Hand-over note after the visit to the warehouse equipment maker.

They fit out halls where goods travel to the packer in shelving pods. They need a low drive robot that runs under a pod, lifts it clear of the floor, carries it off and sets it down again. Volume is 10,000 a year. They have their own foundry, press shop, moulding shop and machine shop, whose lathes swing 300 mm, and want to keep that work in-house. Drives and electronics may be bought.

**The pods**
- Payload is 340 kg. A few pods reach 450 kg, and the structure must carry those too, with the weight up to 100 mm off centre.
- The underside is flat, 700 mm square and 330 mm above the floor, with a code at its middle.
- Legs stand at the corners, with 750 mm clear between them.
- The feet must rise at least 40 mm, within 8 s. The pod must keep its heading, because its neighbours stand close.

**The hall**
- Floor codes lie on a 1,016 mm grid. The robot must read floor and pod codes, and turn on the spot within one cell.
- The concrete has dips of 10 mm and crests of 7 mm within a robot's length. The robot must not lose its grip on them.
- Temperature runs from 5 to 35 °C, sometimes damp. Goods leak, and drips must not reach the main electronics.
- People are fenced out.

**Performance**
- 1.3 m/s with a pod, reached within 2 s.
- 6 hours between charges, and it must recharge without a person.
- If power fails, it must stop and keep the pod up.
- Under 160 kg, which is what their service hoist takes.

They aim at a works cost of 3,500 euros. They would sooner have a heavier robot than a dearer one, as long as the hoist can lift it.

The designer's answer:

**What the pod and the hall ask for**

The heaviest pod weighs 450 kg × 9.81 = 4.4 kN. At 100 mm off centre it tilts the lift with 440 N m. With about 145 kg of robot under it, 595 kg moves. I allow 1 m/s², which reaches 1.3 m/s in 1.3 s. That takes 595 N, plus about 90 N of rolling drag.

The pod's underside is at 330 mm and the feet must rise 40 mm. A robot 300 mm high with a 75 mm stroke reaches 375 mm and lifts the pod 45 mm.

**Lifting without blocking the view**

The robot must see a code below and a code above, both on its centre line, so the middle has to stay open.

A scissor lift fills that space. With its arms folded to 10° it also needs 4.4 kN / tan 10° = 25 kN of push. Four small screws leave the middle free, but need four nuts and a drive that keeps them in step.

I choose one large hollow ball screw. Its outer ring carries the disc under the pod. To lift, the body spins on its wheels while the lift motor turns the ring back at the same rate, so the pod keeps its heading. The ends of the body are arcs about the lift axis, so it spins within a 916 mm circle over the bumpers. The inner corners of the pod's legs are 530 mm from the centre, and the robot reaches 458 mm.

Nothing on the disc needs power. The cameras stand still, in the screw's 196 mm bore and the hollow pedestal under it, so there is no slip ring.

**A screw sized by the lathe**

A larger ball circle carries tilt better, but the lathes swing 300 mm. The outer ring is therefore 298 mm across and the balls run on 266 mm. Both rings are turned from 6061-T6 and hard anodised.

Each of two circuits holds 65 acetal balls of 12.7 mm, and about 57 of them bear at a time: 4,400 / 114 = 39 N each. The grooves are gothic arches, so a ball that tilt lifts off one flank bears on the other. I estimate that the contacts stay under the groove lips up to 760 N m.

The lead is 25 mm, so three turns give the stroke. The load asks for 4,400 × 0.025 / 2π = 17.5 N m before friction.

**One gearmotor, used three times**

Each wheel needs 685 N × 0.1 m / 2 = 34 N m. A 48 V motor on a 25:1 right-angle gearbox gives 46 N m rated and 69 N m peak. At 124 rpm a 200 mm wheel runs at 1.3 m/s.

The lift uses the same unit through a 20-tooth pinion and an 80-tooth ring gear. It then turns at 30 rpm and lifts in 6 s. It is several times stronger than the lift needs, but one unit bought 30,000 times a year serves the cost aim better than two types. Only the brakes differ: 0.5 N m on the wheels and 2 N m on the lift.

The load drives the screw backward, so a brake must hold it. At the motor that takes 17.5 / 100 = 0.18 N m, and the spring brake gives 2 N m.

The pinion's teeth are 109 mm long, enough for the 75 mm stroke and the gear's 32 mm. It is nylon on a steel core. Nylon swells in damp and warmth, so the centre distance has 0.8 mm added.

**Keeping the drive wheels loaded**

Two wheels and two casters on a rigid frame lose their grip over a dip. Springs would cure that, but a tall pod would sway on them.

Instead, a cast rocker carries both drive wheels and the rear caster. The chassis rests on the rocker's pivot and on the front caster. The rocker swings 3° one way and 2° the other, which covers a dip of 12 mm or a crest of 8 mm. With the heaviest pod centred, about 42% of the weight stays on the drive wheels, or 2.45 kN, so pulling away needs a friction coefficient of about 0.3, or 0.35 if the pod sits 100 mm forward.

The casters stand on the centre line, so the drive wheels alone resist side tilt. An off-centre pod adds 440 / 0.538 = 0.82 kN to one wheel, which then bears 2.05 kN standing. The outer gearbox bearing sees 2.05 × 104.5 / 63 = 3.4 kN, and a 6205 takes that, with a static rating of 7.8 kN. The other wheel keeps 1.23 − 0.82 = 0.41 kN, so an equal share of the pull would need a friction coefficient of 343 / 410 = 0.84. Such pods must pull away more gently.

**Castings, mouldings and strip**

Chassis, rocker, disc and ring gear are gravity die castings in A356. A welded steel chassis would need about 17 kg for a 6 mm floor alone, even with its openings, and pedestal, lugs and pads would all have to be welded on. Chassis and rocker have 2° of draft and their milled pads facing up, so the pads of each are milled in one set-up.

Cover, sleeve and gutter are moulded in ABS. The end panels are dark polycarbonate, which the infrared obstacle sensors see through. Brackets, straps and shield are galvanised strip from press tools. The wheel hubs are cast iron with a moulded polyurethane tread.

**Cheap energy, placed low**

Four 12 V, 28 Ah lead-acid batteries give 48 × 28 = 1,344 Wh. Six hours at an estimated 150 W take 900 Wh. A lithium pack would be much lighter, but the mass limit does not call for it and the cost aim speaks against it. Two batteries stand ahead of the drive wheels and two behind.

The robot backs onto its charger at 0.1 m/s, with two contacts in a funnel at the rear. The bumper's 10 mm stroke covers that speed, because the robot docks without a pod: the brakes close within 3 mm and stop it in 3 mm more. With the heaviest pod they would take 12 mm in all. At travel speed only the obstacle sensors see far enough ahead. People are fenced out, but the buyer must say whether that will do for goods and other robots.

**Drips and leads**

A sleeve hangs in the cover's opening round the disc. The disc draws it up from half way, so no slot opens. A gutter under both carries drips past the main board.

The wheel leads run aft in floor ducts below the turning ring and rise in a bow before each gearbox. The bow has 15 mm of slack, and the rocker takes 9 mm.

**Building and servicing it**

The rocker goes over the chassis lugs first, then the pivot screw, casters, gearmotors and wheels. The screw is built on the bench, filled with balls through two plugged holes, and bolted to its pedestal. Pinion, cameras, end panels, batteries, boards and harness follow, then disc, cover and sleeve.

Four screws free the cover, which lifts off over the disc. Four M8 holes take eye bolts for the hoist, and the brakes release by hand.

**Check against the brief**

- Payload 340 kg, structure 450 kg: drive and lift torque met; strength to be tested. The fillet at the rocker's feet sees about 116 MPa by estimate with the heaviest pod off centre. As cast, A356 yields at about 85 MPa, so the rocker must be specified as T6, which it isn't yet, and its fatigue calculated.
- 100 mm off centre: met standing, 440 N m against an estimated 760 N m. With the weight 1.14 m above the balls, 1 m/s² adds 450 × 1 × 1.14 = 510 N m, so such pods must be held to 0.6 m/s², a limit that isn't in the model yet. Even that gives 748 N m, too near the estimate to count as met.
- Under a 330 mm pod, between legs 750 mm apart: met, 300 mm high and 616 mm wide.
- Feet up 40 mm in 8 s: met, 45 mm in about 6 s. Heading kept: to be tested, since it rests on three motors keeping step. A power failure in mid-lift must be tried too: the lift's brake then stops the ring sooner than the wheels' brakes stop the spinning body, which turns the pod. The angle must be calculated, and a weaker lift brake chosen if the pod could touch its neighbours. That brake would let the screw run on further, and the present one already takes 16° of the 22° between limit switch and end cushion, so the switches may have to act earlier.
- Turning in a 1,016 mm cell: met for the robot, 916 mm. A pod that turns with it sweeps more than 1,060 mm; is there room for that in the hall?
- Reading both codes: view open; reading to be tested.
- Dips of 10 mm, crests of 7 mm: met, 12 and 8 mm.
- 1.3 m/s within 2 s: met by torque with 340 kg; grip isn't shown for pods off to one side, whose acceleration has to be worked out, and on a damp floor is to be tested. Missed for the heaviest pods if they are tall and off centre, which take 2.2 s. Is that acceptable for these few?
- 6 hours: not shown. 900 of 1,344 Wh leaves a third for cold, ageing and the discharge rate; the capacity of an old pack at 5 °C must be established, and the 150 W measured.
- Unattended charging, damp and temperature, drips: to be tested.
- Power failure: the pod is held at rest. Stopping: 1.5 m by estimate, but the screw isn't shown to stand it, with 732 N m against an estimated 760 N m. Its ball contacts need a full calculation before release, then a test.
- Under 160 kg: met at 145 kg, to be weighed.
- 300 mm lathe swing: met for the screw, 298 mm, but the tube may be no more than 2 mm larger. Ring gear and disc, 328 and 574 mm across, must be bored on a mill.
- In-house work, 10,000 a year: castings, mouldings, strip and turned rings suit their shops; their capacity, and whether the foundry pours iron, is still to be asked.
- 3,500 euros: not costed; a priced parts list must come first. Lead-acid batteries, one gearmotor type with two sizes of brake, one screw and a disc without wiring serve it.

The weakest point is an emergency stop with a tall, heavy pod. With the lift's 2 N m brakes, the wheels would pull with 2 × 2 × 25 / 0.1 = 1,000 N, or 1.7 m/s². With the pod's weight 1 m above the disc, and so 1.14 m above the balls, that would tilt the screw with 450 × 1.7 × 1.14 = 870 N m. This is more than the estimated 760 N m, and an off-centre load comes on top. A tall pod of 340 kg would still give 340 × 1,000 / 485 × 1.14 = 800 N m. The front caster would bear up to 4.6 kN, over its 3.9 kN rating.

The wheels therefore have brakes of 0.5 N m, which pull with 2 × 0.5 × 25 / 0.1 = 250 N. Together with the rolling drag they slow the heaviest pod by (250 + 90) / 595 = 0.57 m/s². If it is tall and 100 mm off centre, the screw sees 440 + 450 × 0.57 × 1.14 = 732 N m. That is close to the estimate, and brakes that grip 12% above their rating would use up the rest, so the brakes need a specified upper limit, and a stop with such a pod must be tried. The front caster then bears about 2.4 kN, or 3.3 kN if the pod sits 100 mm forward. Stopping takes 1.3² / (2 × 0.57) = 1.5 m, and only if the tyres grip. The obstacle sensors are specified with a reach of 3 m to cover it.

Three drawbacks stay open until the buyer has answered. The robot carries pods forward only. The gutter has no fall, so some liquid stays in it. The batteries lie partly under the disc, so changing one means taking the disc off.

design.py (build123d, millimetres) builds the pieces and their assembly, and ends with product, the parts list, where each made piece names the folder of its shop programs. Its other words: bodies: what moves as one, the first standing still; joins: how the copies of a body hold; joints: a tree, each at 0 in the pose drawn; lifts_off: kept on by its weight, or free to be pulled out; stops: copies that meet at the end of a range; couples: gears, screws, belts and cables; followers: pushed along until they touch; rolls: how it runs on the floor; cables: drawn only; order: each copy with the way it comes from, and how far; show: about six seconds of the product at work; along: threaded on before the wire is fixed; carries: the load of its use; yearly: how many are made in a year; spec: the ratings, loads, sizes and flows of such a product; lead: screwed in along its way; drives: what moves each axis; tools: tool points with their payload; unit: two parts of one bought reducer or screw. Part 1 of 4:

FILE: design.py
"""Warehouse drive robot: two wheels carry it under a shelving pod, and a hollow ball screw lifts the pod."""

import math
from functools import cache

from build123d import *


# Body. x is forward, y to the left; both ends are arcs about the lift axis.
BODY_R, HALF_W, CORNER_R = 448, 308, 10
BOTTOM_Z, BAND_Z, HEIGHT = 25, 98, 300
TONGUE = ((80, BOTTOM_Z), (120, 77), (175, BAND_Z))  # arc of the band beside the wheel: x, z
SEAM = 1
BUMPER_Z, BUMPER_H, BUMPER_R, BUMPER_ARC, GROOVE_ARC = 43, 10, 442, 42, 50
BUMPER_PROUD, BUMPER_WALL = 10, 2  # its stroke stops the robot from its docking speed of 0.1 m/s, which takes 6 without a pod, as it docks, and would take 12 with the heaviest; at travel speed the obstacle sensors stop it
SKID_X, SKID_D, SKID_H, SKID_STUD, SKID_THREAD = -439, 20, 6, 6, 7.5  # a button under the lip, below the charging port
HOSE_D, HOSE_ANGLE, HOSE_Z = 6, -31, BUMPER_Z

# Cover
COVER_T, COVER_DRAFT, CROWN_Z, BROW_Z, BROW_R = 4, 2, 297, 286, 28
CREASE = ((0, 303.5, 305), (327, 286, 250))  # x, y, z at mid length and at the corner
CREASE_R, COVER_EDGE_R, CROWN_R, OPENING_R = 20, 13, 280, 293.5
COVER_SCREWS = [(x, y) for x in (364, -364) for y in (156, -156)]
COVER_SEAT_Z, COVER_SEAT_D = 287.5, 18
COVER_RIB_ANGLES, COVER_RIB, COVER_RIB_LAP = (-15, -7.5, 0, 7.5, 15), (9, 1.8), 6  # depth and thickness at the tip

# End panels, as seen on the front one
PANEL_T, PANEL_TOP_Z, PANEL_HALF_W, PANEL_CORNER_R = 3, 243, (286, 269), 15
LENS_Z, LENS_ANGLE, LENS_END, LENS_CORNER_R, LENS_LAP = 214, 27.5, (-64, -82), 18, 10
LIGHT_X, LIGHT_Z, LIGHT_BOARD, LIGHT_PITCH, LIGHT_PLUG_X = 424, 229, (120, 20), 90, 22
LIGHT_HOLES = [(LIGHT_PITCH / 2, 0), (-LIGHT_PITCH / 2, 0)]
BUTTON_ANGLE, LAMP_ANGLE, BUTTON_Z, BUTTON_D, LAMP_D, LAMP_PITCH = 20.5, 29.5, 142, 16, 8, 18
PORT_Z, PORT_W, PORT_H, PORT_R = 170, 90, 54, 6
PORT_X, PORT_DEPTH, PORT_FUNNEL, PORT_FLANGE, CONTACT_Y = 428, 34, 12, 2.5, 18
PORT_SCREWS = [(y, PORT_Z + z) for y in (60, -60) for z in (20, -20)]
PORT_FILLET = PANEL_T / 2  # in the inside corners of the port's housing and of its collar on the panel
CONTACT_D, CONTACT_H, CONTACT_L, CONTACT_NUT_H = 22, 6, 16, 5.2
BOSS_D, BOSS_L, PILOT_D, EAR_PITCH = 7, 12, 2.9, 48  # bosses for 3.5 tapping screws
BRACKET_YS, BRACKET_SCREW_Z = (190, 112, -112, -190), 119
CORNER_Y, CORNER_Z, CORNER_SET_BACK = 215, 176, 3  # the outer obstacle sensors watch the way of the corners
CORNER_SENSORS, AIR_SWITCH_AT, BOX_Z = [(CORNER_Y, CORNER_Z), (-CORNER_Y, CORNER_Z)], (-140, 150), 214
FRONT_SENSORS, REAR_SENSORS = [(88, 165), (0, 150), (-88, 165), *CORNER_SENSORS], [(92, 165), (-92, 165), *CORNER_SENSORS]

# Chassis casting
CAST_DRAFT, FLOOR_T, BAND_T, RIB_T, ROOT = 2, 11, 9, 8, 3
FLOOR_Z, PAD_Z, PAD_D, DRIVE_PAD_Z, LEDGE_Z = BOTTOM_Z + FLOOR_T, 46, 18, 50, 101
FEED_RIB_W, FEED_RIB_Z = 26, 43  # low ribs through which a riser feeds the roots of the front panel's posts as they freeze
WHEEL_SLOT_Y, CASTER_HOLE_R, DOME_T, DOME_EAVES_Z, DOME_Z = 238, 75, 9, 72, 120
FLOOR_WINDOWS = [(142, 129.5, 250), (178, WHEEL_SLOT_Y, 295)]  # for the rocker's feet and the wheels: length, and from y to y
LIFTING_EYES = [(x, y) for x in (300, -300) for y in (283, -283)]  # M8, for eye bolts to DIN 580
PEDESTAL_Z, PEDESTAL_R, PEDESTAL_T, PEDESTAL_FLANGE, PEDESTAL_BORE_R, RING_BOSS_L, SPIGOT_H = 194, 120, 11, 10, 76, 24, 4
CABLE_HOLE_D, CABLE_HOLE_Z, CABLE_HOLE_ANGLE = 16, 114, 52

# Gearmotor, the same for wheels and lift: output along z, motor along x.
GEARBOX, RATIO, MOTOR_D = (124, 100, 76), 25, 100
FOOT_HOLES, BACK_HOLES, FOOT_SINK, BACK_SINK = (52, 26), (36, 40), 5, 10
SHAFT_D, SHAFT_SEAT, SHAFT_L, KEY = 25, 53, 40, (8, 7, 32)  # key to DIN 6885 A
KEYWAY_R, HUB_L, END_WASHER = 15.8, 42, (34, 4)
MOTOR_END, BRAKE_END, ENCODER_END, MOTOR_SOCKETS = 152, 182, 202, {"motor": (120, 62), "brake": (159, 52), "encoder": (192, 42)}  # along and above the motor's axis
RELEASE_AT, RELEASE_L = 174, 34

# Drive wheels
WHEEL_D, WHEEL_W, TYRE_T, GEARBOX_Y = 200, 50, 8, 191
RIM_T, WEB_T, HUB_D, WEB_HOLE_D, WEB_HOLE_R = 8, 9, 54, 30, 56
TREAD_KEYS, TREAD_KEY = 12, (2.5, 18, 17)  # pockets in each side of the rim: depth, width and length
AXLE_Z = WHEEL_D / 2

# Drive rocker. It carries both wheels and the rear caster; the chassis rests on its pivot and on the front caster.
# So the wheels keep half of the empty robot's weight and 42% of the loaded one's on any floor, and there is no spring for a pod to sway on.
PIVOT_X, PIVOT_Z, PIVOT_D, DIP, CREST = -160, 110, 20, 3, 2  # degrees to the stops: a dip of 12 or a crest of 8 under the wheels
LUG_Y, LUG_T, LUG_W, LUG_TOP_Z, LUG_FACE_Z, LUG_STOCK = 64, 18, 36, 128, 40, 1.5  # y of the milled outer face, and how low that reaches
BUSH_D, BUSH_L, BUSH_FLANGE, BUSH_PLAY, PIN_GRIP, PIN_THREAD, PIN_WASHER = 26, 25, (32, 3), 0.2, 190, 27, (17, 30, 3)
CASTER_X, CASTER_D, CASTER_W, CASTER_TRAIL, CASTER_H, CASTER_SEAT_R, STEM_D, STEM_HOLE_D = 358, 75, 24, 25, 105, 36, 16, 16.5
ROCKER_Z, ROCKER_TOP_Z, ROCKER_CORNER_R, CHEEK_Y, CHEEK = 44, 129, 6, LUG_Y + BUSH_PLAY + BUSH_FLANGE[1], (46, 20)  # the milled cheeks: length and the cutter's size
ROCKER_FOOT, ROCKER_FOOT_Y, ROCKER_FOOT_Z, ROCKER_WINDOW, ROCKER_WINDOW_X = (130, 95), 184, 47, (66, 36), -283
FOOT_CORNER_R, FOOT_FILLET = 14, 8  # each foot is filleted into the underside of its arm
HAUNCH, HAUNCH_Z = [(-30, 135), (-30, 151), (-78, 151), (-100, 135)], 64  # under the motor, it widens each arm past the foot's rear end
ROCKER_PLAN = [(-226, 30), (-190, 53), (-188, 62.5), (-133, 62.5), (-70, 112.5), (-38, 127), (-5, 132.5), (64, 132.5), (64, 151), (-48, 151), (-59, 141), (-100, 141), (-142, 96.5), (-188, 96.5), (-206, 77),
               (-250, 47), (-CASTER_X - 24, CASTER_SEAT_R), (-CASTER_X - CASTER_SEAT_R, 18)]  # of the left half, at the underside
ROCKER_BACK = [(70, 60), (-55, 118), (-126, 118), (-140, ROCKER_TOP_Z)]  # x, z: it stays under the outer ring
ROCKER_RAMP_X = (-262, CASTER_SEAT_R - CASTER_X)  # the tail's underside rises over the caster's swivel
DIP_STOPS, CREST_STOP = [(-95, 119), (-95, -119)], (-237, 0)

# Hollow ball screw. The balls run on 266 so that the outer ring swings on the lathe
BALL_D, TRACK_R, RING_GAP, LEAD, TURNS, CIRCUITS, CIRCUIT_BALLS, TRACK_Z = 12.7, 133, 2, 25, 3, 2, 65, 214
# The grooves are gothic arches: a ball that a tilting pod lifts off one flank bears on the other, and its contact stays under the eased lips up to 760 N m
GROOVE_R, GROOVE_ANGLE, GROOVE_PLAY, GROOVE_ROOT, GROOVE_LIP, PASSAGE_R = 6.75, 35, 0.05, 1, (0.3, 30), 6.6  # the root's flat; depth and angle of the lips
SCREW_TURN = -90  # the return, where no ball bears, lies to the side; the rings' own angles count from it
INNER_R, INNER_BORE_R, INNER_H = TRACK_R - RING_GAP / 2, 98, 81
RUN_OUT, RUN_OUT_R, RUN_OUT_W, RUN_OUT_DEPTH = (45, 165), 131, 10, 8  # between these angles the groove leaves the top face; its feather edge is milled off
RING_BOLT_R, RING_BOLTS, RING_HEAD_D, RING_COUNTERBORE, RING_DOWEL_ANGLE = 108, 6, 14, 15, 150
RETURN_X, RETURN_BEND, RETURN_PLATE, RETURN_WALL, RETURN_R, RETURN_THREAD = 124.5, 45, (56, 70), 2.5, 133.4, 11
RETURN_Z, RETURN_SCREW = TRACK_Z + CIRCUITS * LEAD / 2, (15, 26)  # the middle of the return, and its screws from there
FINGER, FINGER_Y, FINGER_X, FINGER_ARC = ((126, 5.2), (136.8, 4), (138.5, 2)), 42, 134.5, (5, 21)  # radius and half width of its section; tip, back, and the angles it spans
FILL_D, FILL_PITCH, FILL_THREAD, FILL_PLUG, FILL_SINK_D = 16, 1.5, 15.5, (21, 3, 12), 22  # screw plug to DIN 908: collar, its height, and thread length
STOP_ANGLE, STOP_D, STOP_FIT_D, STOP_L, STOP_PIN_R = 22, 10, 9.98, 32, 105
CUSHION_D, CUSHION_L, DOG_D, DOG_L, DOG_PITCH, OVERRUN = 10, 30, 12, 26, 13, 10  # the screw turns OVERRUN degrees past each end before dog and cushion meet
OUTER_Z, OUTER_H, OUTER_R, OUTER_BORE_R, GEAR_SEAT_R = 128, 147, 149, TRACK_R + RING_GAP / 2, 146.5
DISC_BOLT_R, DISC_BOLTS, DISC_DOWEL_ANGLE = 144, 12, 195
LEAD_IN, DOWEL_D, DOWEL_FIT_D, SPIGOT_PLAY = 0.6, 6, 5.98, 0.06

# Lift gears
MODULE, GEAR_TEETH, PINION_TEETH, PRESSURE_ANGLE, BACKLASH, GEAR_FILLET, PINION_FILLET = 4, 80, 20, 20, 0.3, 1.7, 2
GEAR_Z, GEAR_W, GEAR_H, COLLAR_R, GEAR_SCREW_ANGLES, GEAR_HOLE = 160, 32, 63, 154, (-35, 85, 205), (5.5, 11.4)
CENTRE_ALLOWANCE = 0.8  # on the centre distance: the nylon pinion swells with damp and heat, and leans toward the gear under a pod
PINION_ANGLE, PINION_L, PINION_BORE_D, CORE_D, CORE_L, CORE_FLANGE, CORE_WELL_D = -18, 123, 45.92, 46, 126, (56, 3), 36
PINION_HUB, CROSS_PIN, CROSS_PIN_ANGLES = (66, 14), (6, 18), (60, 180, 300)  # the pins stand in the middle of the hub, clear of the keyway
LIFT_AXIS_Z = DRIVE_PAD_Z + GEARBOX[2] / 2
SWITCH_X, SWITCH_BRACKET, SWITCH_FOOT_X, SWITCH_FOOT_Y, SWITCH_HOLE_DS = -185, (44, 3, 235), -206, 12, (6.6, 12.5)
MAGNET, MAGNET_Z, MAGNET_ANGLES = (12, 6), 145, (171, 177, 183, 189)  # the row faces the lower switch with the disc down, and the upper one at full lift
SWITCH_ZS = (MAGNET_Z, MAGNET_Z + LEAD * TURNS)

# Disc
DISC_R, DISC_Z, DISC_T, DISC_SKIRT_Z, DISC_SLOPE_R, DISC_WELL_Z = 283, 298, 8, 257, (214, 196), 286
DISC_HOLE_R, DISC_HUB_R, REGISTER_H, DISC_RIB_Z, BEAD_R, BEAD_H = 90, (136, 158), 3, 270, 287, 2.5
PADS, PAD_R, PAD_GAP, PAD_T, PAD_ANGLE = 12, (219, 279), 8, 4, 24
PLATE_R, PLATE_Z, PLATE_T, WINDOW_R, PLATE_SCREW_R, PLATE_WELL_D = 192, 295, 3, 82, 168, 10
WINDOW_T, WINDOW_Z, WINDOW_FLANGE_R = 2.5, 297, 100
SLEEVE_HEAD_R, SLEEVE_HEAD_T = (284.5, 296), 2.2  # the black edge round the disc
SLEEVE_SEAT_R, SLEEVE_RELIEF = 295.4, 0.8  # the head bears on its outer edge, and is hollow over the marks of the cover's gates
SLEEVE_R, SLEEVE_L = (288.5, 291.3), 41.5
GUTTER_R, GUTTER_T, GUTTER_H, GUTTER_FILLET, GUTTER_ARC, GUTTER_EAR_W, GUTTER_Y, GUTTER_POST_L = (271, 297), 2.3, 6, 2, 32, 28, 90, 35

# Batteries, 12 V 28 Ah
BATTERY, BATTERY_Z, TERMINAL, RAIL_X, RAIL_W, RAIL_Z = (166, 125, 175), 40, (63, 42), 50, 12, 45
BATTERY_PLACES = [(197, -221.5, 0), (-270.5, -165, -90), (-270.5, 165, -90), (197, 221.5, 180)]  # in series, from the minus end
STRAP_W, STRAP_T, STRAP_FOOT, STRAP_HOLE_X, STRAP_PAD = 30, 2, 24, 101, (150, 12, 8)  # the pad's length, and its thickness free and squeezed
BATTERY_TOLERANCE = 2  # on each size, which seat, strap and pad take up
BATTERY_TOP_Z, BATTERY_SEAT = BATTERY_Z + BATTERY[2], BATTERY[1] + BATTERY_TOLERANCE + 1

# Electrics
DRIVE_CONTACTOR_AT, CHARGE_CONTACTOR_AT, UNIT_PITCH = (330, -222), (330, 222), 70
CONTACTOR_H, STUD_Y, STUD_H, COIL_SOCKET_X = 60, 18, 8, -13
FUSE_BOX, FUSE_REACH, CAP_D, CAP_H = (46, 28, 24), 16, 24, 11
TERMINAL_H, LUG_PALM, LUG_REACH, PROBE_Y = 3, 1.5, 24, 26
SENSOR_DEPTH, BOX_DEPTH, SOCKET_L, SWITCH_REACH, ROUTER, ANTENNA_X, ETHERNET_YS = 12, 18, 4, 19.5, (70, 96, 22), 22, (14, -4)
SMA_D, SMA_PITCH, SMA_L = 6.35, 25.4 / 36, 7  # the antennas' thread, 1/4-36
DUCT_L, DUCT_T, DUCT_PITCH, DUCT_POST_L = 120, 1.5, 50, 45
DUCT, DUCT_Y, FLOOR_DUCT, FLOOR_DUCT_X, FLOOR_DUCT_Y, FLOOR_DUCT_Z = (40, 40, 16), 205, (15, 40, 8), 180, 149, 78  # width, height, and the gap between the lips
CLIP, CLIP_BASE, SHIELD_CLIP, STRAP_CLIP_Y = (14, 10, 8), (16, 20, 1.5), (292.5, 45), 185  # the room inside: width, height and length
DECK_X, DECK_HALF_W, DECK_Z, DECK_T, DECK_HOLE_D, FIN = (240, 386), 143, 171, 5, 7, (18, 3.5, 12)
FIN_X = (250, 336)
DECK_POSTS = [(x, y) for x in (254, 330) for y in (130, -130)]
POST_AF, POST_STUD, POST_THREAD = 13, 10, 13
COVER_POST_L = COVER_SEAT_Z - COVER_T - 0.5 - PAD_Z
BOARD_T, BOARD_GAP, SPACER_L = 1.6, 3.5, 15
MAIN_BOARD, MAIN_X, MAIN_Z = (134, 220), 313, DECK_Z + DECK_T + BOARD_GAP
MAIN_SCREWS = [(-62, 105), (-62, -105), (62, -105), (-62, 18), (-62, -32), (62, -32)]
CPU_BOARD, CPU_AT, CPU_SCREWS = (56, 90), (38, 64), [(x, y) for x in (23, -23) for y in (40, -40)]
CPU_SPACERS = [(CPU_AT[0] + x, CPU_AT[1] + y) for x, y in CPU_SCREWS]
CHANNELS, POWER_ROW, REAR_ROW, FRONT_ROW = {"right": -54, "lift": -6, "left": 42}, -42, -59, 61  # y of the three drives; x of the rows of plugs
MAIN_PLUGS = {**{f"{name} {lead}": (x, y + shift) for name, y in CHANNELS.items() for lead, x, shift in (("motor", POWER_ROW, 0), ("encoder", REAR_ROW, 2), ("brake", REAR_ROW, -12))},
              **{name: (POWER_ROW, y) for name, y in (("drive supply", -93), ("left battery", 80), ("rear sensors", 96))},
              **{name: (REAR_ROW, y) for name, y in (("logic supply", -92), ("drive contactor", -80), ("right battery", -42), ("charge contactor", 58), ("lift down", 71), ("lift up", 81), ("rear lights", 93))},
              **{name: (FRONT_ROW, y) for name, y in (("front lights", -92), ("front sensors", -78), ("router", -65), ("stop button", -51))}, "processor": (-8, 94)}
CPU_PLUGS = {"link": (-22, 26), "cameras": (-21, -12), "ethernet": (17, -20)}
JACK_PEGS = [(16.75, CPU_PLUGS["ethernet"][1] + y) for y in (5.7, -5.7)]  # RJ45 jack
CAMERA_PLUG, IMAGE_PLUG = (-30, 0), (28, 12)
HEAT_PAD, HEAT_PAD_AT = (32, 140, 4), (-18, CHANNELS["lift"] + 4)
SHIELD_X, SHIELD_L, SHIELD_T, SHIELD_HALF_W, SHIELD_Z, ROUTER_X, ROUTER_PITCH = 330, 92, 2, 115, 219, 336, 116
CAMERA_PLATE_R, CAMERA_PLATE_T, CAMERA_SCREW_R, CAMERA_CABLE_R, CAMERA_BOARD, CAMERA_PITCH = 94, 3, 87, 62, 70, 58
CAMERA_Z = PEDESTAL_Z + SPIGOT_H
BRACKET_W, BRACKET_T, BRACKET_FOOT, BRACKET_HOLE, BRACKET_H, BRACKET_HOLE_DS = 20, 2, 30, 19, 27, (7, 4.5)
SLACK_HOLE_D, RELIEF = 7.5, (2.3, 2)  # M6 through a bent strip; radius and width of an M6 stud's relief

PITCH = {3: 0.5, 4: 0.7, 5: 0.8, 6: 1, 8: 1.25, 16: 2}
BASE, TOP = (Align.CENTER, Align.CENTER, Align.MIN), (Align.CENTER, Align.CENTER, Align.MAX)
ALONG_X, INWARD = Rot(0, 90, 0), Rot(0, -90, 0)  # turn z to +x, to -x


def sin(angle):
    return math.sin(math.radians(angle))


def cos(angle):
    return math.cos(math.radians(angle))


def tan(angle):
    return math.tan(math.radians(angle))


def polar(r, angle):
    return r * cos(angle), r * sin(angle)


def put(place, x, y):
    """The point x, y of something that stands at place: x, y and a turn."""
    return place[0] + x * cos(place[2]) - y * sin(place[2]), place[1] + x * sin(place[2]) + y * cos(place[2])


def radial(angle, r, z):
    """A place whose z points outward from the lift axis."""
    return Rot(0, 0, angle) * Pos(r, 0, z) * ALONG_X


def turned(*outline, arc=360):
    """A body of revolution about z from its (r, z) outline; a sector lies evenly about +x."""
    with BuildPart() as body:
        with BuildSketch(Plane.XZ.rotated((0, 0, -arc / 2 if arc < 360 else 0))):
            with BuildLine():
                Polyline(*outline, close=True)
            make_face()
        revolve(axis=Axis.Z, revolution_arc=arc)
    return body.part


@cache
def blind(d, depth, point=140):
    """A drilled hole from z = 0 down, with the drill's point."""
    return turned((0, 0), (d / 2, 0), (d / 2, -depth), (0, -depth - d / 2 / tan(point / 2)))


@cache
def tapped(d, depth):
    """A blind tapped hole from z = 0 down; the drill goes two pitches deeper than the thread."""
    core, end = (d - PITCH[d]) / 2, depth + 2 * PITCH[d]
    return turned((0, 0), (d / 2, 0), (d / 2, -depth), (core, -depth), (core, -end), (0, -end - core / tan(70)))


def drafted(length, width, height, draft, corner=None):
    """A boss or rib that stands on z = 0, where it is length x width, and narrows upward."""
    with BuildPart() as body:
        with BuildSketch():
            if corner:
                RectangleRounded(length, width, corner)
            elif length == width:
                Circle(width / 2)
            else:
                SlotOverall(max(length, width), min(length, width), rotation=90 * (width > length))
        extrude(amount=height, taper=draft)
    return body.part


def folded(line, thickness, width):
    """A strip bent along a middle line in x and z; the inside radius is one thickness."""
    with BuildPart() as strip:
        with BuildSketch(Plane.XZ):
            with BuildLine():
                FilletPolyline(*line, radius=1.5 * thickness)
            trace(line_width=thickness)
        extrude(amount=width / 2, both=True)
    return strip.part


# Places that several pieces share
PINION_AT = polar(MODULE * (GEAR_TEETH + PINION_TEETH) / 2 + CENTRE_ALLOWANCE, PINION_ANGLE)
WHEEL_BOLTS = [(x * FOOT_HOLES[0], side * GEARBOX_Y + y * FOOT_HOLES[1]) for side in (1, -1) for x in (1, -1) for y in (1, -1)]
LIFT_BOLTS = [(PINION_AT[0] + x * BACK_HOLES[1], PINION_AT[1] + y * BACK_HOLES[0]) for x in (1, -1) for y in (1, -1)]
WHEEL_DOWELS = [(x * FOOT_HOLES[0], side * GEARBOX_Y) for side in (1, -1) for x in (1, -1)]
LIFT_DOWELS = [(PINION_AT[0] + x * BACK_HOLES[1], PINION_AT[1]) for x in (1, -1)]
RAILS = [(*put(place, x, 0), place[2]) for place in BATTERY_PLACES for x in (RAIL_X, -RAIL_X)]
RIBS = [((81, 91), (81, 222), 76), ((83, FLOOR_DUCT_Y), (300, FLOOR_DUCT_Y), 76), ((93, 72), (143, 147), 76), ((298, 52), (298, 147), 76), ((254, 126), (254, 147), 43),
        ((PIVOT_X + 10, 51), (-106, 51), 118)]  # from, to, top; on both sides
RING_BOLT_PLACES = [polar(RING_BOLT_R, 360 / RING_BOLTS * k) for k in range(RING_BOLTS)]
DISC_BOLT_PLACES = [polar(DISC_BOLT_R, 360 / DISC_BOLTS * k) for k in range(DISC_BOLTS)]
PLATE_SCREWS = [polar(PLATE_SCREW_R, PAD_ANGLE + 120 * k) for k in range(3)]
CAMERA_SCREWS = [polar(CAMERA_SCREW_R, 90 * k) for k in range(4)]
UPPER_SPACERS = [(x * CAMERA_PITCH / 2, y * CAMERA_PITCH / 2) for x in (1, -1) for y in (1, -1)]
LOWER_SPACERS = [put((0, 0, 45), *at) for at in UPPER_SPACERS]
STRAP_SCREWS = [put(place, x, 0) for place in BATTERY_PLACES for x in (STRAP_HOLE_X, -STRAP_HOLE_X)]
GUTTER_SCREWS = [(SHIELD_X, GUTTER_Y), (SHIELD_X, -GUTTER_Y)]
UNIT_SCREWS = [(x, y + side * UNIT_PITCH / 2) for x, y in (DRIVE_CONTACTOR_AT, CHARGE_CONTACTOR_AT) for side in (1, -1)]
SWITCH_SCREWS = [(SWITCH_FOOT_X, y) for y in (SWITCH_FOOT_Y, -SWITCH_FOOT_Y)]
FLOOR_DUCT_SCREWS = [(FLOOR_DUCT_X + x * DUCT_PITCH / 2, y * FLOOR_DUCT_Y) for y in (1, -1) for x in (1, -1)]
SMALL_PADS = STRAP_SCREWS + UNIT_SCREWS + DECK_POSTS + COVER_SCREWS


def wall_r(z, inset=0):
    """Radius of the cover's end wall, and of the end panels, at height z."""
    return BODY_R - SEAM - inset - (z - BAND_Z) * tan(COVER_DRAFT)


def boss_x(y):
    """Where the bosses behind an end panel stop."""
    return round(math.sqrt(wall_r(PORT_Z, PANEL_T) ** 2 - y * y)) - BOSS_L - CORNER_SET_BACK * (abs(y) == CORNER_Y)


def stop_z(x, swing):
    """Height of a stop under the rocker at x, whose far edge it meets at that swing."""
    return round(PIVOT_Z - (PIVOT_Z - ROCKER_Z) / cos(swing) - (abs(x - PIVOT_X) + PAD_D / 2) * tan(swing), 2)


def track_z(angle):
    """Height of the ball track with the disc down; the angle counts on through the turns."""
    return TRACK_Z + LEAD * angle / 360


LEDGES = [(end * (boss_x(y) - BRACKET_HOLE), end * y) for end in (1, -1) for y in BRACKET_YS]
FEED_RIBS = [((DECK_POSTS[2][0], math.copysign(DECK_POSTS[2][1], y)), (x, y)) for x, y in LEDGES if x > 0]
ROCKER_STOPS = [(stop_z(DIP_STOPS[0][0], DIP), DIP_STOPS), (stop_z(CREST_STOP[0], CREST), [CREST_STOP])]
GEAR_SCREWS = [(angle, track_z(angle) - LEAD / 2) for angle in GEAR_SCREW_ANGLES]  # on the land between two grooves
SCREW = Rot(0, 0, SCREW_TURN)


# Chassis

def tray(inset, bottom):
    """The body's plan, drafted down from the top of the band."""
    with BuildPart() as body:
        with BuildSketch(Plane.XY.offset(BAND_Z).reverse()) as plan:
            Circle(BODY_R - inset)
            Rectangle(3 * BODY_R, 2 * (HALF_W - inset), mode=Mode.INTERSECT)
            fillet(plan.vertices().filter_by(lambda v: abs(v.Y) > 1), CORNER_R)
        extrude(amount=BAND_Z - bottom, taper=CAST_DRAFT)
        fillet(body.edges().group_by(Axis.Z)[0], ROOT)
    return body.part


@cache
def footed(length, width, top, stock=0, corner=None):
    """A boss or rib on the chassis floor, length x width at its top, with a flared root."""
    grow = 2 * (top - FLOOR_Z) * tan(CAST_DRAFT)
    with BuildPart() as body:
        with Locations((0, 0, FLOOR_Z)):
            add(drafted(length + grow, width + grow, top + stock - FLOOR_Z, CAST_DRAFT, corner and corner + grow / 2))
            add(drafted(length + grow + 2 * ROOT, width + grow + 2 * ROOT, ROOT + 1, 45, corner and corner + grow / 2 + ROOT))
    return body.part


def pedestal_room():
    """The hollow under the screw's seat, through which the lower camera sees the floor. A boss hangs into it under each screw."""
    top, r = PEDESTAL_Z - PEDESTAL_FLANGE, PEDESTAL_R - PEDESTAL_T
    with BuildPart() as room:
        add(turned((0, BOTTOM_Z), (r + (PEDESTAL_Z - BOTTOM_Z) * tan(CAST_DRAFT) + ROOT, BOTTOM_Z), (r + (PEDESTAL_Z - BOTTOM_Z - ROOT) * tan(CAST_DRAFT), BOTTOM_Z + ROOT),
                   (r + (PEDESTAL_FLANGE + ROOT) * tan(CAST_DRAFT), top - ROOT), (r + 0.5 - ROOT, top), (0, top)))
        with Locations(*[Pos(x, y, PEDESTAL_Z) * Rot(180, 0, 0) for x, y in RING_BOLT_PLACES]):
            add(drafted(PAD_D, PAD_D, RING_BOSS_L, CAST_DRAFT), mode=Mode.SUBTRACT)
    return room.part


def pedestal(stock):
    """The screw's seat, with a spigot (e8) for the inner ring."""
    foot, spigot = PEDESTAL_R + (PEDESTAL_Z - FLOOR_Z) * tan(CAST_DRAFT), INNER_BORE_R - SPIGOT_PLAY
    if stock:
        seat = [(PEDESTAL_R - 0.1, PEDESTAL_Z + stock), (spigot + stock + 0.3, PEDESTAL_Z + stock), (spigot + stock, CAMERA_Z), (0, CAMERA_Z)]
    else:
        seat = [(spigot, PEDESTAL_Z), (spigot, CAMERA_Z - LEAD_IN), (spigot - LEAD_IN, CAMERA_Z), (0, CAMERA_Z)]
    return turned((0, FLOOR_Z), (foot + ROOT, FLOOR_Z), (foot, FLOOR_Z + ROOT), (PEDESTAL_R, PEDESTAL_Z), *seat)


def wheel_bay():
    with BuildPart() as bay:
        with BuildSketch(Plane.XZ.offset(-2 * HALF_W)):
            with BuildLine():
                ThreePointArc(*TONGUE)
                Polyline(TONGUE[2], (0, BAND_Z), (0, BOTTOM_Z), TONGUE[0])
            make_face()
            mirror(about=Plane.YZ)
        extrude(amount=2 * HALF_W)
        split(bisect_by=Plane((0, WHEEL_SLOT_Y, BOTTOM_Z), z_dir=(0, cos(5), sin(5))))
    return bay.part


def floor_rib(start, end, top, width=RIB_T):
    run = Vector(end) - Vector(start)
    return Pos(Vector(start) + run / 2) * Rot(0, 0, math.degrees(math.atan2(run.Y, run.X))) * footed(run.length + width, width, top)


def dome():
    """The front caster's seat."""
    r = CASTER_HOLE_R + DOME_T
    return Pos(CASTER_X, 0) * turned((0, FLOOR_Z), (r + ROOT, FLOOR_Z), (r, FLOOR_Z + ROOT), (r - 1.5, DOME_EAVES_Z + 6), (CASTER_SEAT_R + 4, DOME_Z), (0, DOME_Z))


def dome_room():
    return Pos(CASTER_X, 0) * turned((0, BOTTOM_Z), (CASTER_HOLE_R, BOTTOM_Z), (CASTER_HOLE_R - 2, DOME_EAVES_Z), (CASTER_SEAT_R, CASTER_H), (0, CASTER_H))


def chassis_casting(stock):
    """The tray with its pedestal, dome, ribs and bosses; stock stands on the faces that are milled."""
    features = [pedestal(stock), dome()]
    features += [floor_rib((x0, side * y0), (x1, side * y1), top) for (x0, y0), (x1, y1), top in RIBS for side in (1, -1)]
    features += [floor_rib(*ends, FEED_RIB_Z, FEED_RIB_W) for ends in FEED_RIBS]
    features += [Pos(at) * footed(PAD_D, 2 * BACK_HOLES[0] + PAD_D, DRIVE_PAD_Z, stock) for at in LIFT_DOWELS]
    features += [Pos(PIVOT_X, side * (LUG_Y + (LUG_STOCK - LUG_T) / 2)) * footed(LUG_W, LUG_T + LUG_STOCK, LUG_TOP_Z, corner=5) for side in (1, -1)]
    features += [Pos(at) * footed(PAD_D, PAD_D, z, stock) for z, places in ((PAD_Z, SMALL_PADS), (LEDGE_Z, LEDGES + LIFTING_EYES), *ROCKER_STOPS) for at in places]
    features += [Pos(SWITCH_FOOT_X, 0) * footed(PAD_D, PAD_D + 2 * SWITCH_FOOT_Y, PAD_Z, stock)]
    features += [Pos(at) * footed(11, 11, FLOOR_DUCT_Z, stock) for at in FLOOR_DUCT_SCREWS]
    features += [Pos(x, y) * Rot(0, 0, turn) * footed(RAIL_W, BATTERY[1] + 16, RAIL_Z, corner=3) for x, y, turn in RAILS]
    lip = drafted(100, 3, 4, CAST_DRAFT)  # locates the cover
    features += [Pos(x, y * (HALF_W - BAND_T + 1.7), BAND_Z) * lip for x in (240, -240) for y in (1, -1)]
    low = PEDESTAL_Z - PEDESTAL_FLANGE
    bore = turned((0, low), (PEDESTAL_BORE_R, low), (PEDESTAL_BORE_R + 1.5, CAMERA_Z + 10), (0, CAMERA_Z + 10))
    well = turned((0, BOTTOM_Z), (CASTER_HOLE_R - 1, BOTTOM_Z), (CASTER_HOLE_R, FLOOR_Z + FLOOR_T), (0, FLOOR_Z + FLOOR_T))
    windows = [Pos(0, side * (y0 + y1) / 2, BOTTOM_Z) * drafted(length, y1 - y0, FLOOR_T + ROOT, -CAST_DRAFT, 8) for length, y0, y1 in FLOOR_WINDOWS for side in (1, -1)]
    with BuildPart() as casting:
        add(tray(0, BOTTOM_Z))
        add([tray(BAND_T, FLOOR_Z), wheel_bay(), Rot(0, 0, 180) * wheel_bay(), *windows], mode=Mode.SUBTRACT)
        add(features)
        add([pedestal_room(), bore, dome_room(), Pos(-CASTER_X, 0) * well], mode=Mode.SUBTRACT)
    return casting.part


# Tapped holes of the chassis: thread, depth, height of the mouth, places
GEARBOX_THREAD, DOWEL_DEPTH = 17, 9
CHASSIS_THREADS = [(6, 12, PAD_Z, SMALL_PADS + SWITCH_SCREWS), (6, 12, LEDGE_Z, LEDGES), (8, GEARBOX_THREAD, DRIVE_PAD_Z, LIFT_BOLTS), (8, 17, LEDGE_Z, LIFTING_EYES),
                   (8, 17, PEDESTAL_Z, RING_BOLT_PLACES), (4, 10, CAMERA_Z, CAMERA_SCREWS), (4, 10, FLOOR_DUCT_Z, FLOOR_DUCT_SCREWS)]
CHASSIS_DOWELS = [(DRIVE_PAD_Z, LIFT_DOWELS), (PEDESTAL_Z, [polar(RING_BOLT_R, RING_DOWEL_ANGLE)])]
PIVOT = Pos(PIVOT_X, 0, PIVOT_Z) * Rot(-90, 0, 0)  # z to the left


def make_chassis():
    seat = Solid.make_box(RAIL_W + 4, BATTERY_SEAT, 10, Plane((-RAIL_W / 2 - 2, -BATTERY_SEAT / 2, BATTERY_Z)))
    low, high = BUMPER_Z - BUMPER_H / 2, BUMPER_Z + BUMPER_H / 2
    groove = turned((BUMPER_R, low), (BODY_R + 5, low), (BODY_R + 5, high), (BUMPER_R, high), arc=2 * GROOVE_ARC)
    hose = radial(HOSE_ANGLE, BUMPER_R + 1, HOSE_Z) * blind(HOSE_D, 9)
    cuts = [Pos(x, y) * Rot(0, 0, turn) * seat for x, y, turn in RAILS]
    cuts += [Rot(0, 0, end) * cut for end in (0, 180) for cut in (groove, hose)]
    cuts += [Pos(PIVOT_X, side * (LUG_Y + 5), LUG_FACE_Z) * block(LUG_W + 12, 10, LUG_TOP_Z) for side in (1, -1)]
    cuts += [radial(CABLE_HOLE_ANGLE, PEDESTAL_R + 5, CABLE_HOLE_Z) * blind(CABLE_HOLE_D, 20)]
    cuts += [Pos(x, y, z) * tapped(d, depth) for d, depth, z, places in CHASSIS_THREADS for x, y in places]
    cuts += [Pos(SKID_X, 0, BOTTOM_Z) * Rot(180, 0, 0) * tapped(5, SKID_THREAD)]
    cuts += [Pos(x, y, z) * blind(DOWEL_FIT_D, DOWEL_DEPTH) for z, places in CHASSIS_DOWELS for x, y in places]
    with BuildPart() as chassis:
        add(chassis_casting(0))
        add(cuts, mode=Mode.SUBTRACT)
        with Locations(PIVOT):
            Cylinder(PIVOT_D / 2, 2 * LUG_Y, mode=Mode.SUBTRACT)
        with Locations((CASTER_X, 0, DOME_Z)):
            Hole(STEM_HOLE_D / 2, DOME_Z - CASTER_H)
    return chassis.part


# Drive rocker

ROCKER_PARTING = [(HALF_W, ROCKER_Z), (ROCKER_RAMP_X[0], ROCKER_Z), (ROCKER_RAMP_X[1], CASTER_H), (-2 * BODY_R, CASTER_H)]  # x, z: the dies part on the underside


def prism(*outline):
    """Along y and wider than the robot, from its (x, z) outline."""
    with BuildPart() as body:
        with BuildSketch(Plane.XZ):
            with BuildLine():
                Polyline(*outline, close=True)
            make_face()
        extrude(amount=2 * HALF_W, both=True)
    return body.part


def rocker_foot(underside):
    """The left foot, with a fillet where it stands out of the arm's underside."""
    at = Pos(0, ROCKER_FOOT_Y, ROCKER_Z)
    sole = at * Rot(180, 0, 0) * drafted(*ROCKER_FOOT, ROCKER_Z - BOTTOM_Z, CAST_DRAFT, FOOT_CORNER_R)
    with BuildPart() as foot:
        add([sole, at * block(*[size + 4 * FOOT_FILLET for size in ROCKER_FOOT], 1)])
        fillet(foot.faces().filter_by(Plane.XY).sort_by(Axis.Z)[1].inner_wires()[0].edges(), FOOT_FILLET)
        extrude(underside, FOOT_FILLET, taper=CAST_DRAFT, mode=Mode.INTERSECT)
        add([sole, at * drafted(*ROCKER_FOOT, ROCKER_FOOT_Z - ROCKER_Z, CAST_DRAFT, FOOT_CORNER_R)])
    return foot.part


def rocker_casting(stock):
    """In its place in the robot: a foot under each gearbox, two arms that pass the pedestal to the pivot, and a tail to the rear caster."""
    height = ROCKER_TOP_Z - ROCKER_Z
    side_view = prism(*ROCKER_PARTING, (ROCKER_PARTING[-1][0], ROCKER_TOP_Z), *ROCKER_BACK[::-1])
    with BuildPart() as casting:
        with BuildSketch(Plane.XY.offset(ROCKER_Z)) as plan:
            with BuildLine():
                Polyline(*[(x, -y) for x, y in ROCKER_PLAN[::-1]], *ROCKER_PLAN, close=True)
            make_face()
            fillet(plan.vertices(), ROCKER_CORNER_R)
        extrude(amount=height + 1, taper=CAST_DRAFT, dir=(0, 0, 1))
        add(side_view, mode=Mode.INTERSECT)
        with BuildSketch(Plane.XY.offset(ROCKER_Z)):
            Polygon(*HAUNCH, align=None)
            mirror(about=Plane.XZ)
        extrude(amount=HAUNCH_Z - ROCKER_Z, taper=CAST_DRAFT, dir=(0, 0, 1))
        foot = add(rocker_foot(casting.faces().sort_by(Axis.Z)[0]))
        mirror(foot, about=Plane.XZ)
        with Locations((ROCKER_WINDOW_X, 0, ROCKER_Z)):
            add(drafted(*ROCKER_WINDOW, height, -CAST_DRAFT, 2 * ROCKER_CORNER_R), mode=Mode.SUBTRACT)
        with Locations(*[(x, y, ROCKER_Z) for x, y in WHEEL_DOWELS]):
            add(drafted(PAD_D, GEARBOX[2], DRIVE_PAD_Z + stock - ROCKER_Z, CAST_DRAFT))
    return casting.part


def make_rocker():
    with BuildPart() as rocker:
        add(rocker_casting(0))
        with BuildSketch(), Locations(*[(PIVOT_X, side * (CHEEK_Y - CHEEK[1] / 2)) for side in (1, -1)]):
            SlotCenterToCenter(*CHEEK)
        extrude(amount=ROCKER_TOP_Z, mode=Mode.SUBTRACT)
        with Locations(PIVOT):
            Cylinder(BUSH_D / 2, PIN_GRIP, mode=Mode.SUBTRACT)
        with Locations((-CASTER_X, 0, ROCKER_TOP_Z)):
            Hole(STEM_HOLE_D / 2, ROCKER_TOP_Z - CASTER_H)
        with Locations(*[(x, y, DRIVE_PAD_Z) for x, y in WHEEL_BOLTS]):
            add(tapped(8, GEARBOX_THREAD), mode=Mode.SUBTRACT)
        with Locations(*[(x, y, DRIVE_PAD_Z) for x, y in WHEEL_DOWELS]):
            add(blind(DOWEL_FIT_D, DOWEL_DEPTH), mode=Mode.SUBTRACT)
    return rocker.part


# Drive wheel

def keyed_bore(length):
    """25 H7 with a keyway to DIN 6885 and a lead-in."""
    with BuildPart() as bore:
        add(turned((0, 0), (SHAFT_D / 2 + LEAD_IN, 0), (SHAFT_D / 2, LEAD_IN), (SHAFT_D / 2, length), (0, length)))
        Box(KEYWAY_R, KEY[0], length, align=(Align.MIN, Align.CENTER, Align.MIN))
    return bore.part


def tread_keys():
    """Drafted pockets in both sides of the rim. The tread fills them, so it can neither turn nor walk off."""
    (depth, width, length), rim, beyond = TREAD_KEY, WHEEL_D / 2 - TYRE_T, 5
    with BuildPart() as key:
        with Locations((rim - depth + 10, 0, -beyond)):
            add(drafted(20, width, length + beyond, 2, 3))
    return [Rot(0, 0, 360 / TREAD_KEYS * k) * side * key.part for k in range(TREAD_KEYS) for side in (Pos(), Pos(0, 0, WHEEL_W) * Rot(180, 0, 0))]


def hub_casting(stock):
    """The mould parts in the middle of the web."""
    mid, rim, lean = WHEEL_W / 2, WHEEL_D / 2 - TYRE_T, WHEEL_W / 2 * tan(3)
    low, high, inside = mid - WEB_T / 2, mid + WEB_T / 2, WHEEL_D / 2 - TYRE_T - RIM_T
    keys = tread_keys()
    with BuildPart() as hub:
        with BuildSketch(Plane.XZ) as section:
            Polygon((0, 0), (HUB_D / 2, 0), (HUB_D / 2 + lean, low), (inside - lean, low), (inside, 0), (rim, 0), (rim, WHEEL_W), (inside, WHEEL_W), (inside - lean, high),
                    (HUB_D / 2 + lean, high), (HUB_D / 2, HUB_L), (0, HUB_L), align=None)
            fillet(section.vertices().filter_by(lambda v: low - 1 < v.Y < high + 1), 4)
            if stock:
                Polygon((inside, 0), (inside + 0.2, -stock), (rim + stock, -stock), (rim + stock + lean, mid), (rim + stock, WHEEL_W + stock), (inside + 0.2, WHEEL_W + stock), (inside, WHEEL_W), (rim - 1, mid), align=None)
                Polygon((0, -stock), (HUB_D / 2 - 0.2, -stock), (HUB_D / 2, 0), (HUB_D / 2, HUB_L), (HUB_D / 2 - 0.2, HUB_L + stock), (0, HUB_L + stock), align=None)
        revolve(axis=Axis.Z)
        window = turned((0, low - 5), (WEB_HOLE_D / 2 + 1, low - 5), (WEB_HOLE_D / 2, mid), (WEB_HOLE_D / 2 + 1, high + 5), (0, high + 5))
        with PolarLocations(WEB_HOLE_R, 6, 15):
            add(window, mode=Mode.SUBTRACT)
        add(keys, mode=Mode.SUBTRACT)
    return hub.part


def make_wheel_hub():
    with BuildPart() as hub:
        add(hub_casting(0))
        add(keyed_bore(HUB_L), mode=Mode.SUBTRACT)
    return hub.part


def make_tyre():
    r, hub = WHEEL_D / 2, hub_casting(0)
    inside = r - TYRE_T - TREAD_KEY[0] - 1
    with BuildPart() as tyre:
        with BuildSketch(Plane.XZ) as section:
            Polygon((inside, 0), (r - 0.4, 0), (r, WHEEL_W / 2), (r - 0.4, WHEEL_W), (inside, WHEEL_W), align=None)
            fillet(section.vertices().filter_by(lambda v: r - 1 < v.X < r - 0.1), 4)
        revolve(axis=Axis.Z)
        add(hub, mode=Mode.SUBTRACT)
    return tyre.part


# Ball screw

FLANK_CENTRE = polar(GROOVE_R - BALL_D / 2 - GROOVE_PLAY, GROOVE_ANGLE)  # of each flank's arc: behind the balls' circle, and across the groove
GROOVE_DEPTH, LIP_DEPTH = math.sqrt(GROOVE_R ** 2 - (GROOVE_ROOT / 2 + FLANK_CENTRE[1]) ** 2) - FLANK_CENTRE[0], RING_GAP / 2 + GROOVE_LIP[0]


def groove_flank(depth):
    """Half the width of a groove, so far from the balls' circle."""
    return math.sqrt(GROOVE_R ** 2 - (max(depth, LIP_DEPTH) + FLANK_CENTRE[0]) ** 2) - FLANK_CENTRE[1] + max(LIP_DEPTH - depth, 0) * tan(GROOVE_LIP[1])


def ball_groove(side, bottom, height):
    """Turns of the track that pass through the inner (-1) or outer (1) ring from z = bottom, in the ring's own heights."""
    upper = [(TRACK_R + side * depth, groove_flank(depth)) for depth in (0, LIP_DEPTH, GROOVE_DEPTH / 2, GROOVE_DEPTH)]
    lower = [(r, -z) for r, z in upper]
    with BuildPart() as turn:
        with BuildSketch(Plane.XZ):
            with BuildLine():
                Polyline(upper[1], upper[0], lower[0], lower[1])
                ThreePointArc(*lower[1:])
                Line(lower[3], upper[3])
                ThreePointArc(*upper[:0:-1])
            make_face()
        sweep(path=Edge.make_helix(LEAD, LEAD, TRACK_R), is_frenet=True)
    starts = [TRACK_Z - bottom + LEAD * k for k in range(-8, 8)]
    return [Pos(0, 0, z) * turn.part for z in starts if -LEAD - groove_flank(0) < z < height + groove_flank(0)]


# The return cuts across the balls' circle on a chord. There each circuit runs in a closed S-shaped passage, half in the inner ring
# and half in the ball return, under the outer ring's land and back by one lead.
RETURN_ARC, RETURN_Y = math.degrees(math.acos(RETURN_X / TRACK_R)), math.sqrt(TRACK_R ** 2 - RETURN_X ** 2)
LEAD_ANGLE = math.degrees(math.atan(LEAD * RETURN_ARC / 360 / RETURN_Y))
RETURN_SHIFT = LEAD / 2 * cos(LEAD_ANGLE)
RETURN_BEND_R = RETURN_SHIFT / (1 - cos(RETURN_BEND))
FILL_ZS, FILL_SEAT_X = [TRACK_Z + LEAD * (circuit + 0.5) for circuit in range(CIRCUITS)], RETURN_X - PASSAGE_R - 0.1 - FILL_PLUG[2]
RETURN_SCREWS = [(side * RETURN_SCREW[0], RETURN_Z + side * RETURN_SCREW[1]) for side in (-1, 1)]


def return_line(z, reach=RETURN_Y + 5):
    """Middle line of the passage whose middle is at height z."""
    bend = RETURN_BEND_R * sin(RETURN_BEND)
    with BuildLine(Plane((RETURN_X, 0, z), x_dir=(0, cos(LEAD_ANGLE), sin(LEAD_ANGLE)), z_dir=(1, 0, 0))) as line:
        Line((-reach, RETURN_SHIFT), (-bend, RETURN_SHIFT))
        RadiusArc((-bend, RETURN_SHIFT), (0, 0), RETURN_BEND_R)
        RadiusArc((0, 0), (bend, -RETURN_SHIFT), -RETURN_BEND_R)
        Line((bend, -RETURN_SHIFT), (reach, -RETURN_SHIFT))
    return line.wire()


def return_passages(radius, seam):
    """In the inner ring's coordinates; seam is the side, in x, where they meet nothing."""
    line = return_line(0)
    with BuildPart() as passage:
        with BuildSketch(Plane(line @ 0, x_dir=(seam, 0, 0), z_dir=line % 0)):
            Circle(radius)
        sweep(path=line)
    return [Pos(0, 0, z - PEDESTAL_Z) * passage.part for z in FILL_ZS]


PASSAGE = return_line(FILL_ZS[0], (RETURN_Y - RETURN_SHIFT * sin(LEAD_ANGLE)) / cos(LEAD_ANGLE))
TURN_L = math.hypot(2 * math.pi * TRACK_R, LEAD)
BALL_PITCH = (PASSAGE.length + TURN_L * (1 - RETURN_ARC / 180)) / CIRCUIT_BALLS


def ball_centre(run):
    """In the lower circuit, so far along it either way from the filling hole."""
    beyond = abs(run) - PASSAGE.length / 2
    if beyond <= 0:
        return PASSAGE @ (0.5 + run / PASSAGE.length)
    angle = math.copysign(RETURN_ARC + 360 * beyond / TURN_L, run) % 360
    return Vector(*polar(TRACK_R, angle), track_z(angle))


def in_groove(r, angle):
    """A place in the ball track whose y runs along it."""
    return Rot(0, 0, angle) * Pos(r, 0, track_z(angle)) * Rot(LEAD_ANGLE, 0, 0)


def past_stop(length):
    """The angle of what lies so far beyond a stop pin."""
    return STOP_ANGLE + math.degrees((STOP_D / 2 + length) / TRACK_R)


# End stops: a pin in the inner ring with a cushion before it, and a dog in the outer ring's groove. The first ends the way up, the second the way down.
INNER_ROOT_R, OUTER_ROOT_R = TRACK_R - GROOVE_DEPTH, TRACK_R + GROOVE_DEPTH
CUSHION_R, CUSHION_ANGLE, DOG_R, DOG_ANGLE = INNER_ROOT_R + CUSHION_D / 2, past_stop(CUSHION_L / 2), OUTER_ROOT_R - DOG_D / 2, past_stop(CUSHION_L + DOG_L / 2) + OVERRUN
STOP_PINS = [(angle, track_z(angle)) for angle in (-STOP_ANGLE, 360 * CIRCUITS + STOP_ANGLE)]
CUSHIONS = [in_groove(CUSHION_R, angle) for angle in (-CUSHION_ANGLE, 360 * CIRCUITS + CUSHION_ANGLE)]
DOGS = [in_groove(DOG_R, angle) * Rot(-90, 0, 0) for angle in (-360 * TURNS - DOG_ANGLE, 360 * CIRCUITS + DOG_ANGLE)]
DOG_SCREWS = [dog * Pos(wall - DOG_R - 0.2, 0, side * DOG_PITCH / 2) * ALONG_X for dog, wall in zip(DOGS, (GEAR_SEAT_R, OUTER_R)) for side in (1, -1)]

INNER_OUTLINE = [(INNER_BORE_R + LEAD_IN, 0), (INNER_R - 1, 0), (INNER_R, 1), (INNER_R, INNER_H), (INNER_BORE_R, INNER_H), (INNER_BORE_R, LEAD_IN)]

INNER_BOLTS, INNER_DOWEL = [put((0, 0, -SCREW_TURN), *at) for at in RING_BOLT_PLACES], polar(RING_BOLT_R, RING_DOWEL_ANGLE - SCREW_TURN)


def make_inner_ring():
    passages = return_passages(PASSAGE_R, 1)
    with BuildPart() as ring:
        add(turned(*INNER_OUTLINE))
        for turn in ball_groove(-1, PEDESTAL_Z, INNER_H):
            add(turn, mode=Mode.SUBTRACT)
        with BuildSketch(Plane.XY.offset(INNER_H)):
            SlotArc(CenterArc((0, 0), RUN_OUT_R, RUN_OUT[0], RUN_OUT[1] - RUN_OUT[0], mode=Mode.PRIVATE), RUN_OUT_W)
        extrude(amount=-RUN_OUT_DEPTH, mode=Mode.SUBTRACT)
        # flat and troughs for the ball return, and a filling hole from the bore into each trough
        split(bisect_by=Plane.YZ.offset(RETURN_X), keep=Keep.BOTTOM)
        add(passages, mode=Mode.SUBTRACT)
        with Locations(*[Pos(FILL_SEAT_X, 0, z - PEDESTAL_Z) * ALONG_X for z in FILL_ZS]):
            Cylinder((FILL_D - FILL_PITCH) / 2, 20, align=BASE, mode=Mode.SUBTRACT)
            Cylinder(FILL_D / 2, FILL_THREAD, align=BASE, mode=Mode.SUBTRACT)
            Cylinder(FILL_SINK_D / 2, 20, align=TOP, mode=Mode.SUBTRACT)
        with Locations(*[Pos(RETURN_X, y, z - PEDESTAL_Z) * ALONG_X for y, z in RETURN_SCREWS]):
            add(tapped(4, RETURN_THREAD), mode=Mode.SUBTRACT)
        with Locations(*[radial(angle, TRACK_R, z - PEDESTAL_Z) for angle, z in STOP_PINS]):
            add(blind(STOP_FIT_D, TRACK_R - STOP_PIN_R + 1, 118), mode=Mode.SUBTRACT)
        with Locations(*[(x, y, INNER_H) for x, y in INNER_BOLTS]):
            CounterBoreHole(4.5, RING_HEAD_D / 2, RING_COUNTERBORE)
        with Locations(Pos(INNER_DOWEL) * Rot(180, 0, 0)):
            add(blind(DOWEL_D + 0.1, DOWEL_DEPTH + 1, 118), mode=Mode.SUBTRACT)
    return ring.part


RETURN_BACK = Pos(RETURN_X, 0, RETURN_Z - PEDESTAL_Z) * ALONG_X


def return_fingers():
    """One at each end of each passage. They stand in the outer ring's groove, across the balls' way, and lift the balls out of it."""
    with BuildPart() as fingers:
        for side in (1, -1):
            finger = Rot(LEAD_ANGLE, 0, 0) * Rot(0, 0, side * sum(FINGER_ARC) / 2) * turned(*FINGER, *[(r, -half) for r, half in reversed(FINGER)], arc=FINGER_ARC[1] - FINGER_ARC[0])
            add([Pos(0, 0, z - PEDESTAL_Z - side * LEAD / 2) * finger for z in FILL_ZS])
        add(RETURN_BACK * drafted(RETURN_PLATE[1], 2 * FINGER_Y, FINGER_X - RETURN_X, 1, 1), mode=Mode.INTERSECT)
    return fingers.part


def make_ball_return():
    """In the inner ring's coordinates: a plate with a vault over each trough, and four pick-up fingers."""
    (width, height), vaults, passages, fingers = RETURN_PLATE, return_passages(PASSAGE_R + RETURN_WALL, -1), return_passages(PASSAGE_R, -1), return_fingers()
    with BuildPart() as shoe:
        add(RETURN_BACK * drafted(height + 2, width + 2, RETURN_WALL, 0, 1))
        add(vaults)
        add(RETURN_BACK * drafted(height, width, 10, 2, 3), mode=Mode.INTERSECT)
        Cylinder(RETURN_R, INNER_H, align=BASE, mode=Mode.INTERSECT)
        add(fingers)
        add(passages, mode=Mode.SUBTRACT)
        with Locations(*[Pos(RETURN_X, y, z - PEDESTAL_Z) * ALONG_X for y, z in RETURN_SCREWS]):
            Cone(2.1, 2.15, RETURN_WALL, align=BASE, mode=Mode.SUBTRACT)
    return shoe.part


DOG_END_R = DOG_D / 2 - OUTER_ROOT_R + math.sqrt(OUTER_ROOT_R ** 2 - DOG_L ** 2 / 4)


def make_stop_dog():
    """Barrel-shaped, so that it beds in the root of the groove."""
    with BuildPart() as dog:
        with BuildSketch(Plane.XZ):
            with BuildLine():
                ThreePointArc((DOG_END_R, -DOG_L / 2), (DOG_D / 2, 0), (DOG_END_R, DOG_L / 2))
                Polyline((DOG_END_R, DOG_L / 2), (0, DOG_L / 2), (0, -DOG_L / 2), (DOG_END_R, -DOG_L / 2))
            make_face()
        revolve(axis=Axis.Z)
        with Locations((0, 0, DOG_PITCH / 2), (0, 0, -DOG_PITCH / 2)):
            Cylinder(2.5, 2 * DOG_D, rotation=(0, 90, 0), mode=Mode.SUBTRACT)
    return dog.part


GEAR_SHOULDER = GEAR_Z + GEAR_H - OUTER_Z
GEAR_SPIGOT_R, DISC_SPIGOT_R = GEAR_SEAT_R - SPIGOT_PLAY, OUTER_R - SPIGOT_PLAY
OUTER_OUTLINE = [(OUTER_BORE_R + 1, 0), (GEAR_SPIGOT_R - 1, 0), (GEAR_SPIGOT_R, 1), (GEAR_SPIGOT_R, GEAR_SHOULDER), (DISC_SPIGOT_R, GEAR_SHOULDER),
                 (DISC_SPIGOT_R, OUTER_H - LEAD_IN), (DISC_SPIGOT_R - LEAD_IN, OUTER_H), (OUTER_BORE_R, OUTER_H), (OUTER_BORE_R, 1)]
DISC_THREAD, OUTER_DOWEL, MAGNET_SEAT_R = 16, polar(DISC_BOLT_R, DISC_DOWEL_ANGLE - SCREW_TURN), GEAR_SEAT_R - MAGNET[1] - 0.5


def make_outer_ring():
    with BuildPart() as ring:
        add(turned(*OUTER_OUTLINE))
        for turn in ball_groove(1, OUTER_Z, OUTER_H):
            add(turn, mode=Mode.SUBTRACT)
        with Locations(*[(x, y, OUTER_H) for x, y in DISC_BOLT_PLACES]):
            add(tapped(5, DISC_THREAD), mode=Mode.SUBTRACT)
        with Locations((*OUTER_DOWEL, OUTER_H)):
            add(blind(DOWEL_FIT_D, DOWEL_DEPTH), mode=Mode.SUBTRACT)
        with Locations(*[radial(angle, TRACK_R, z - OUTER_Z) for angle, z in GEAR_SCREWS]):
            Cylinder(2.5, 20, align=BASE, mode=Mode.SUBTRACT)
        with Locations(*[Pos(0, 0, -OUTER_Z) * place * Pos(0, 0, 0.1) for place in DOG_SCREWS]):
            CounterSinkHole(GEAR_HOLE[0] / 2, GEAR_HOLE[1] / 2, 14, 90)
        with Locations(*[radial(angle - SCREW_TURN, GEAR_SEAT_R, MAGNET_Z - OUTER_Z) for angle in MAGNET_ANGLES]):
            add(blind(MAGNET[0] + 0.1, GEAR_SEAT_R - MAGNET_SEAT_R, 118), mode=Mode.SUBTRACT)
    return ring.part


def gear_outline(teeth, bore_r, root_fillet):
    """Involute teeth, the first on +x."""
    pitch_r = MODULE * teeth / 2
    base_r, root_r, tip_r = pitch_r * cos(PRESSURE_ANGLE), pitch_r - 1.25 * MODULE, pitch_r + MODULE

    def involute(r):
        roll = math.sqrt(max(r / base_r, 1) ** 2 - 1)
        return math.degrees(roll - math.atan(roll))

    def flank(r, side, turn=0):
        return polar(r, turn + side * (90 / teeth - math.degrees(BACKLASH / 2 / pitch_r) + involute(pitch_r) - involute(r)))

    radii = [root_r + (tip_r - root_r) * k / 7 for k in range(8)]
    with BuildSketch() as gap:
        with BuildLine():
            left = Spline(*[flank(r, 1) for r in radii])
            right = Spline(*[flank(r, -1, 360 / teeth) for r in radii])
            ThreePointArc(left @ 0, polar(root_r, 180 / teeth), right @ 0)
            Line(left @ 1, right @ 1)
        make_face()
        fillet(gap.vertices().sort_by_distance((0, 0, 0))[:2], root_fillet)
    tooth = [Edge.make_three_point_arc(flank(tip_r, -1), (tip_r, 0), flank(tip_r, 1)), *gap.edges().filter_by(GeomType.LINE, reverse=True)]
    return Face(Wire([edge.rotate(Axis.Z, 360 / teeth * k) for k in range(teeth) for edge in tooth]), [Wire.make_circle(bore_r)])
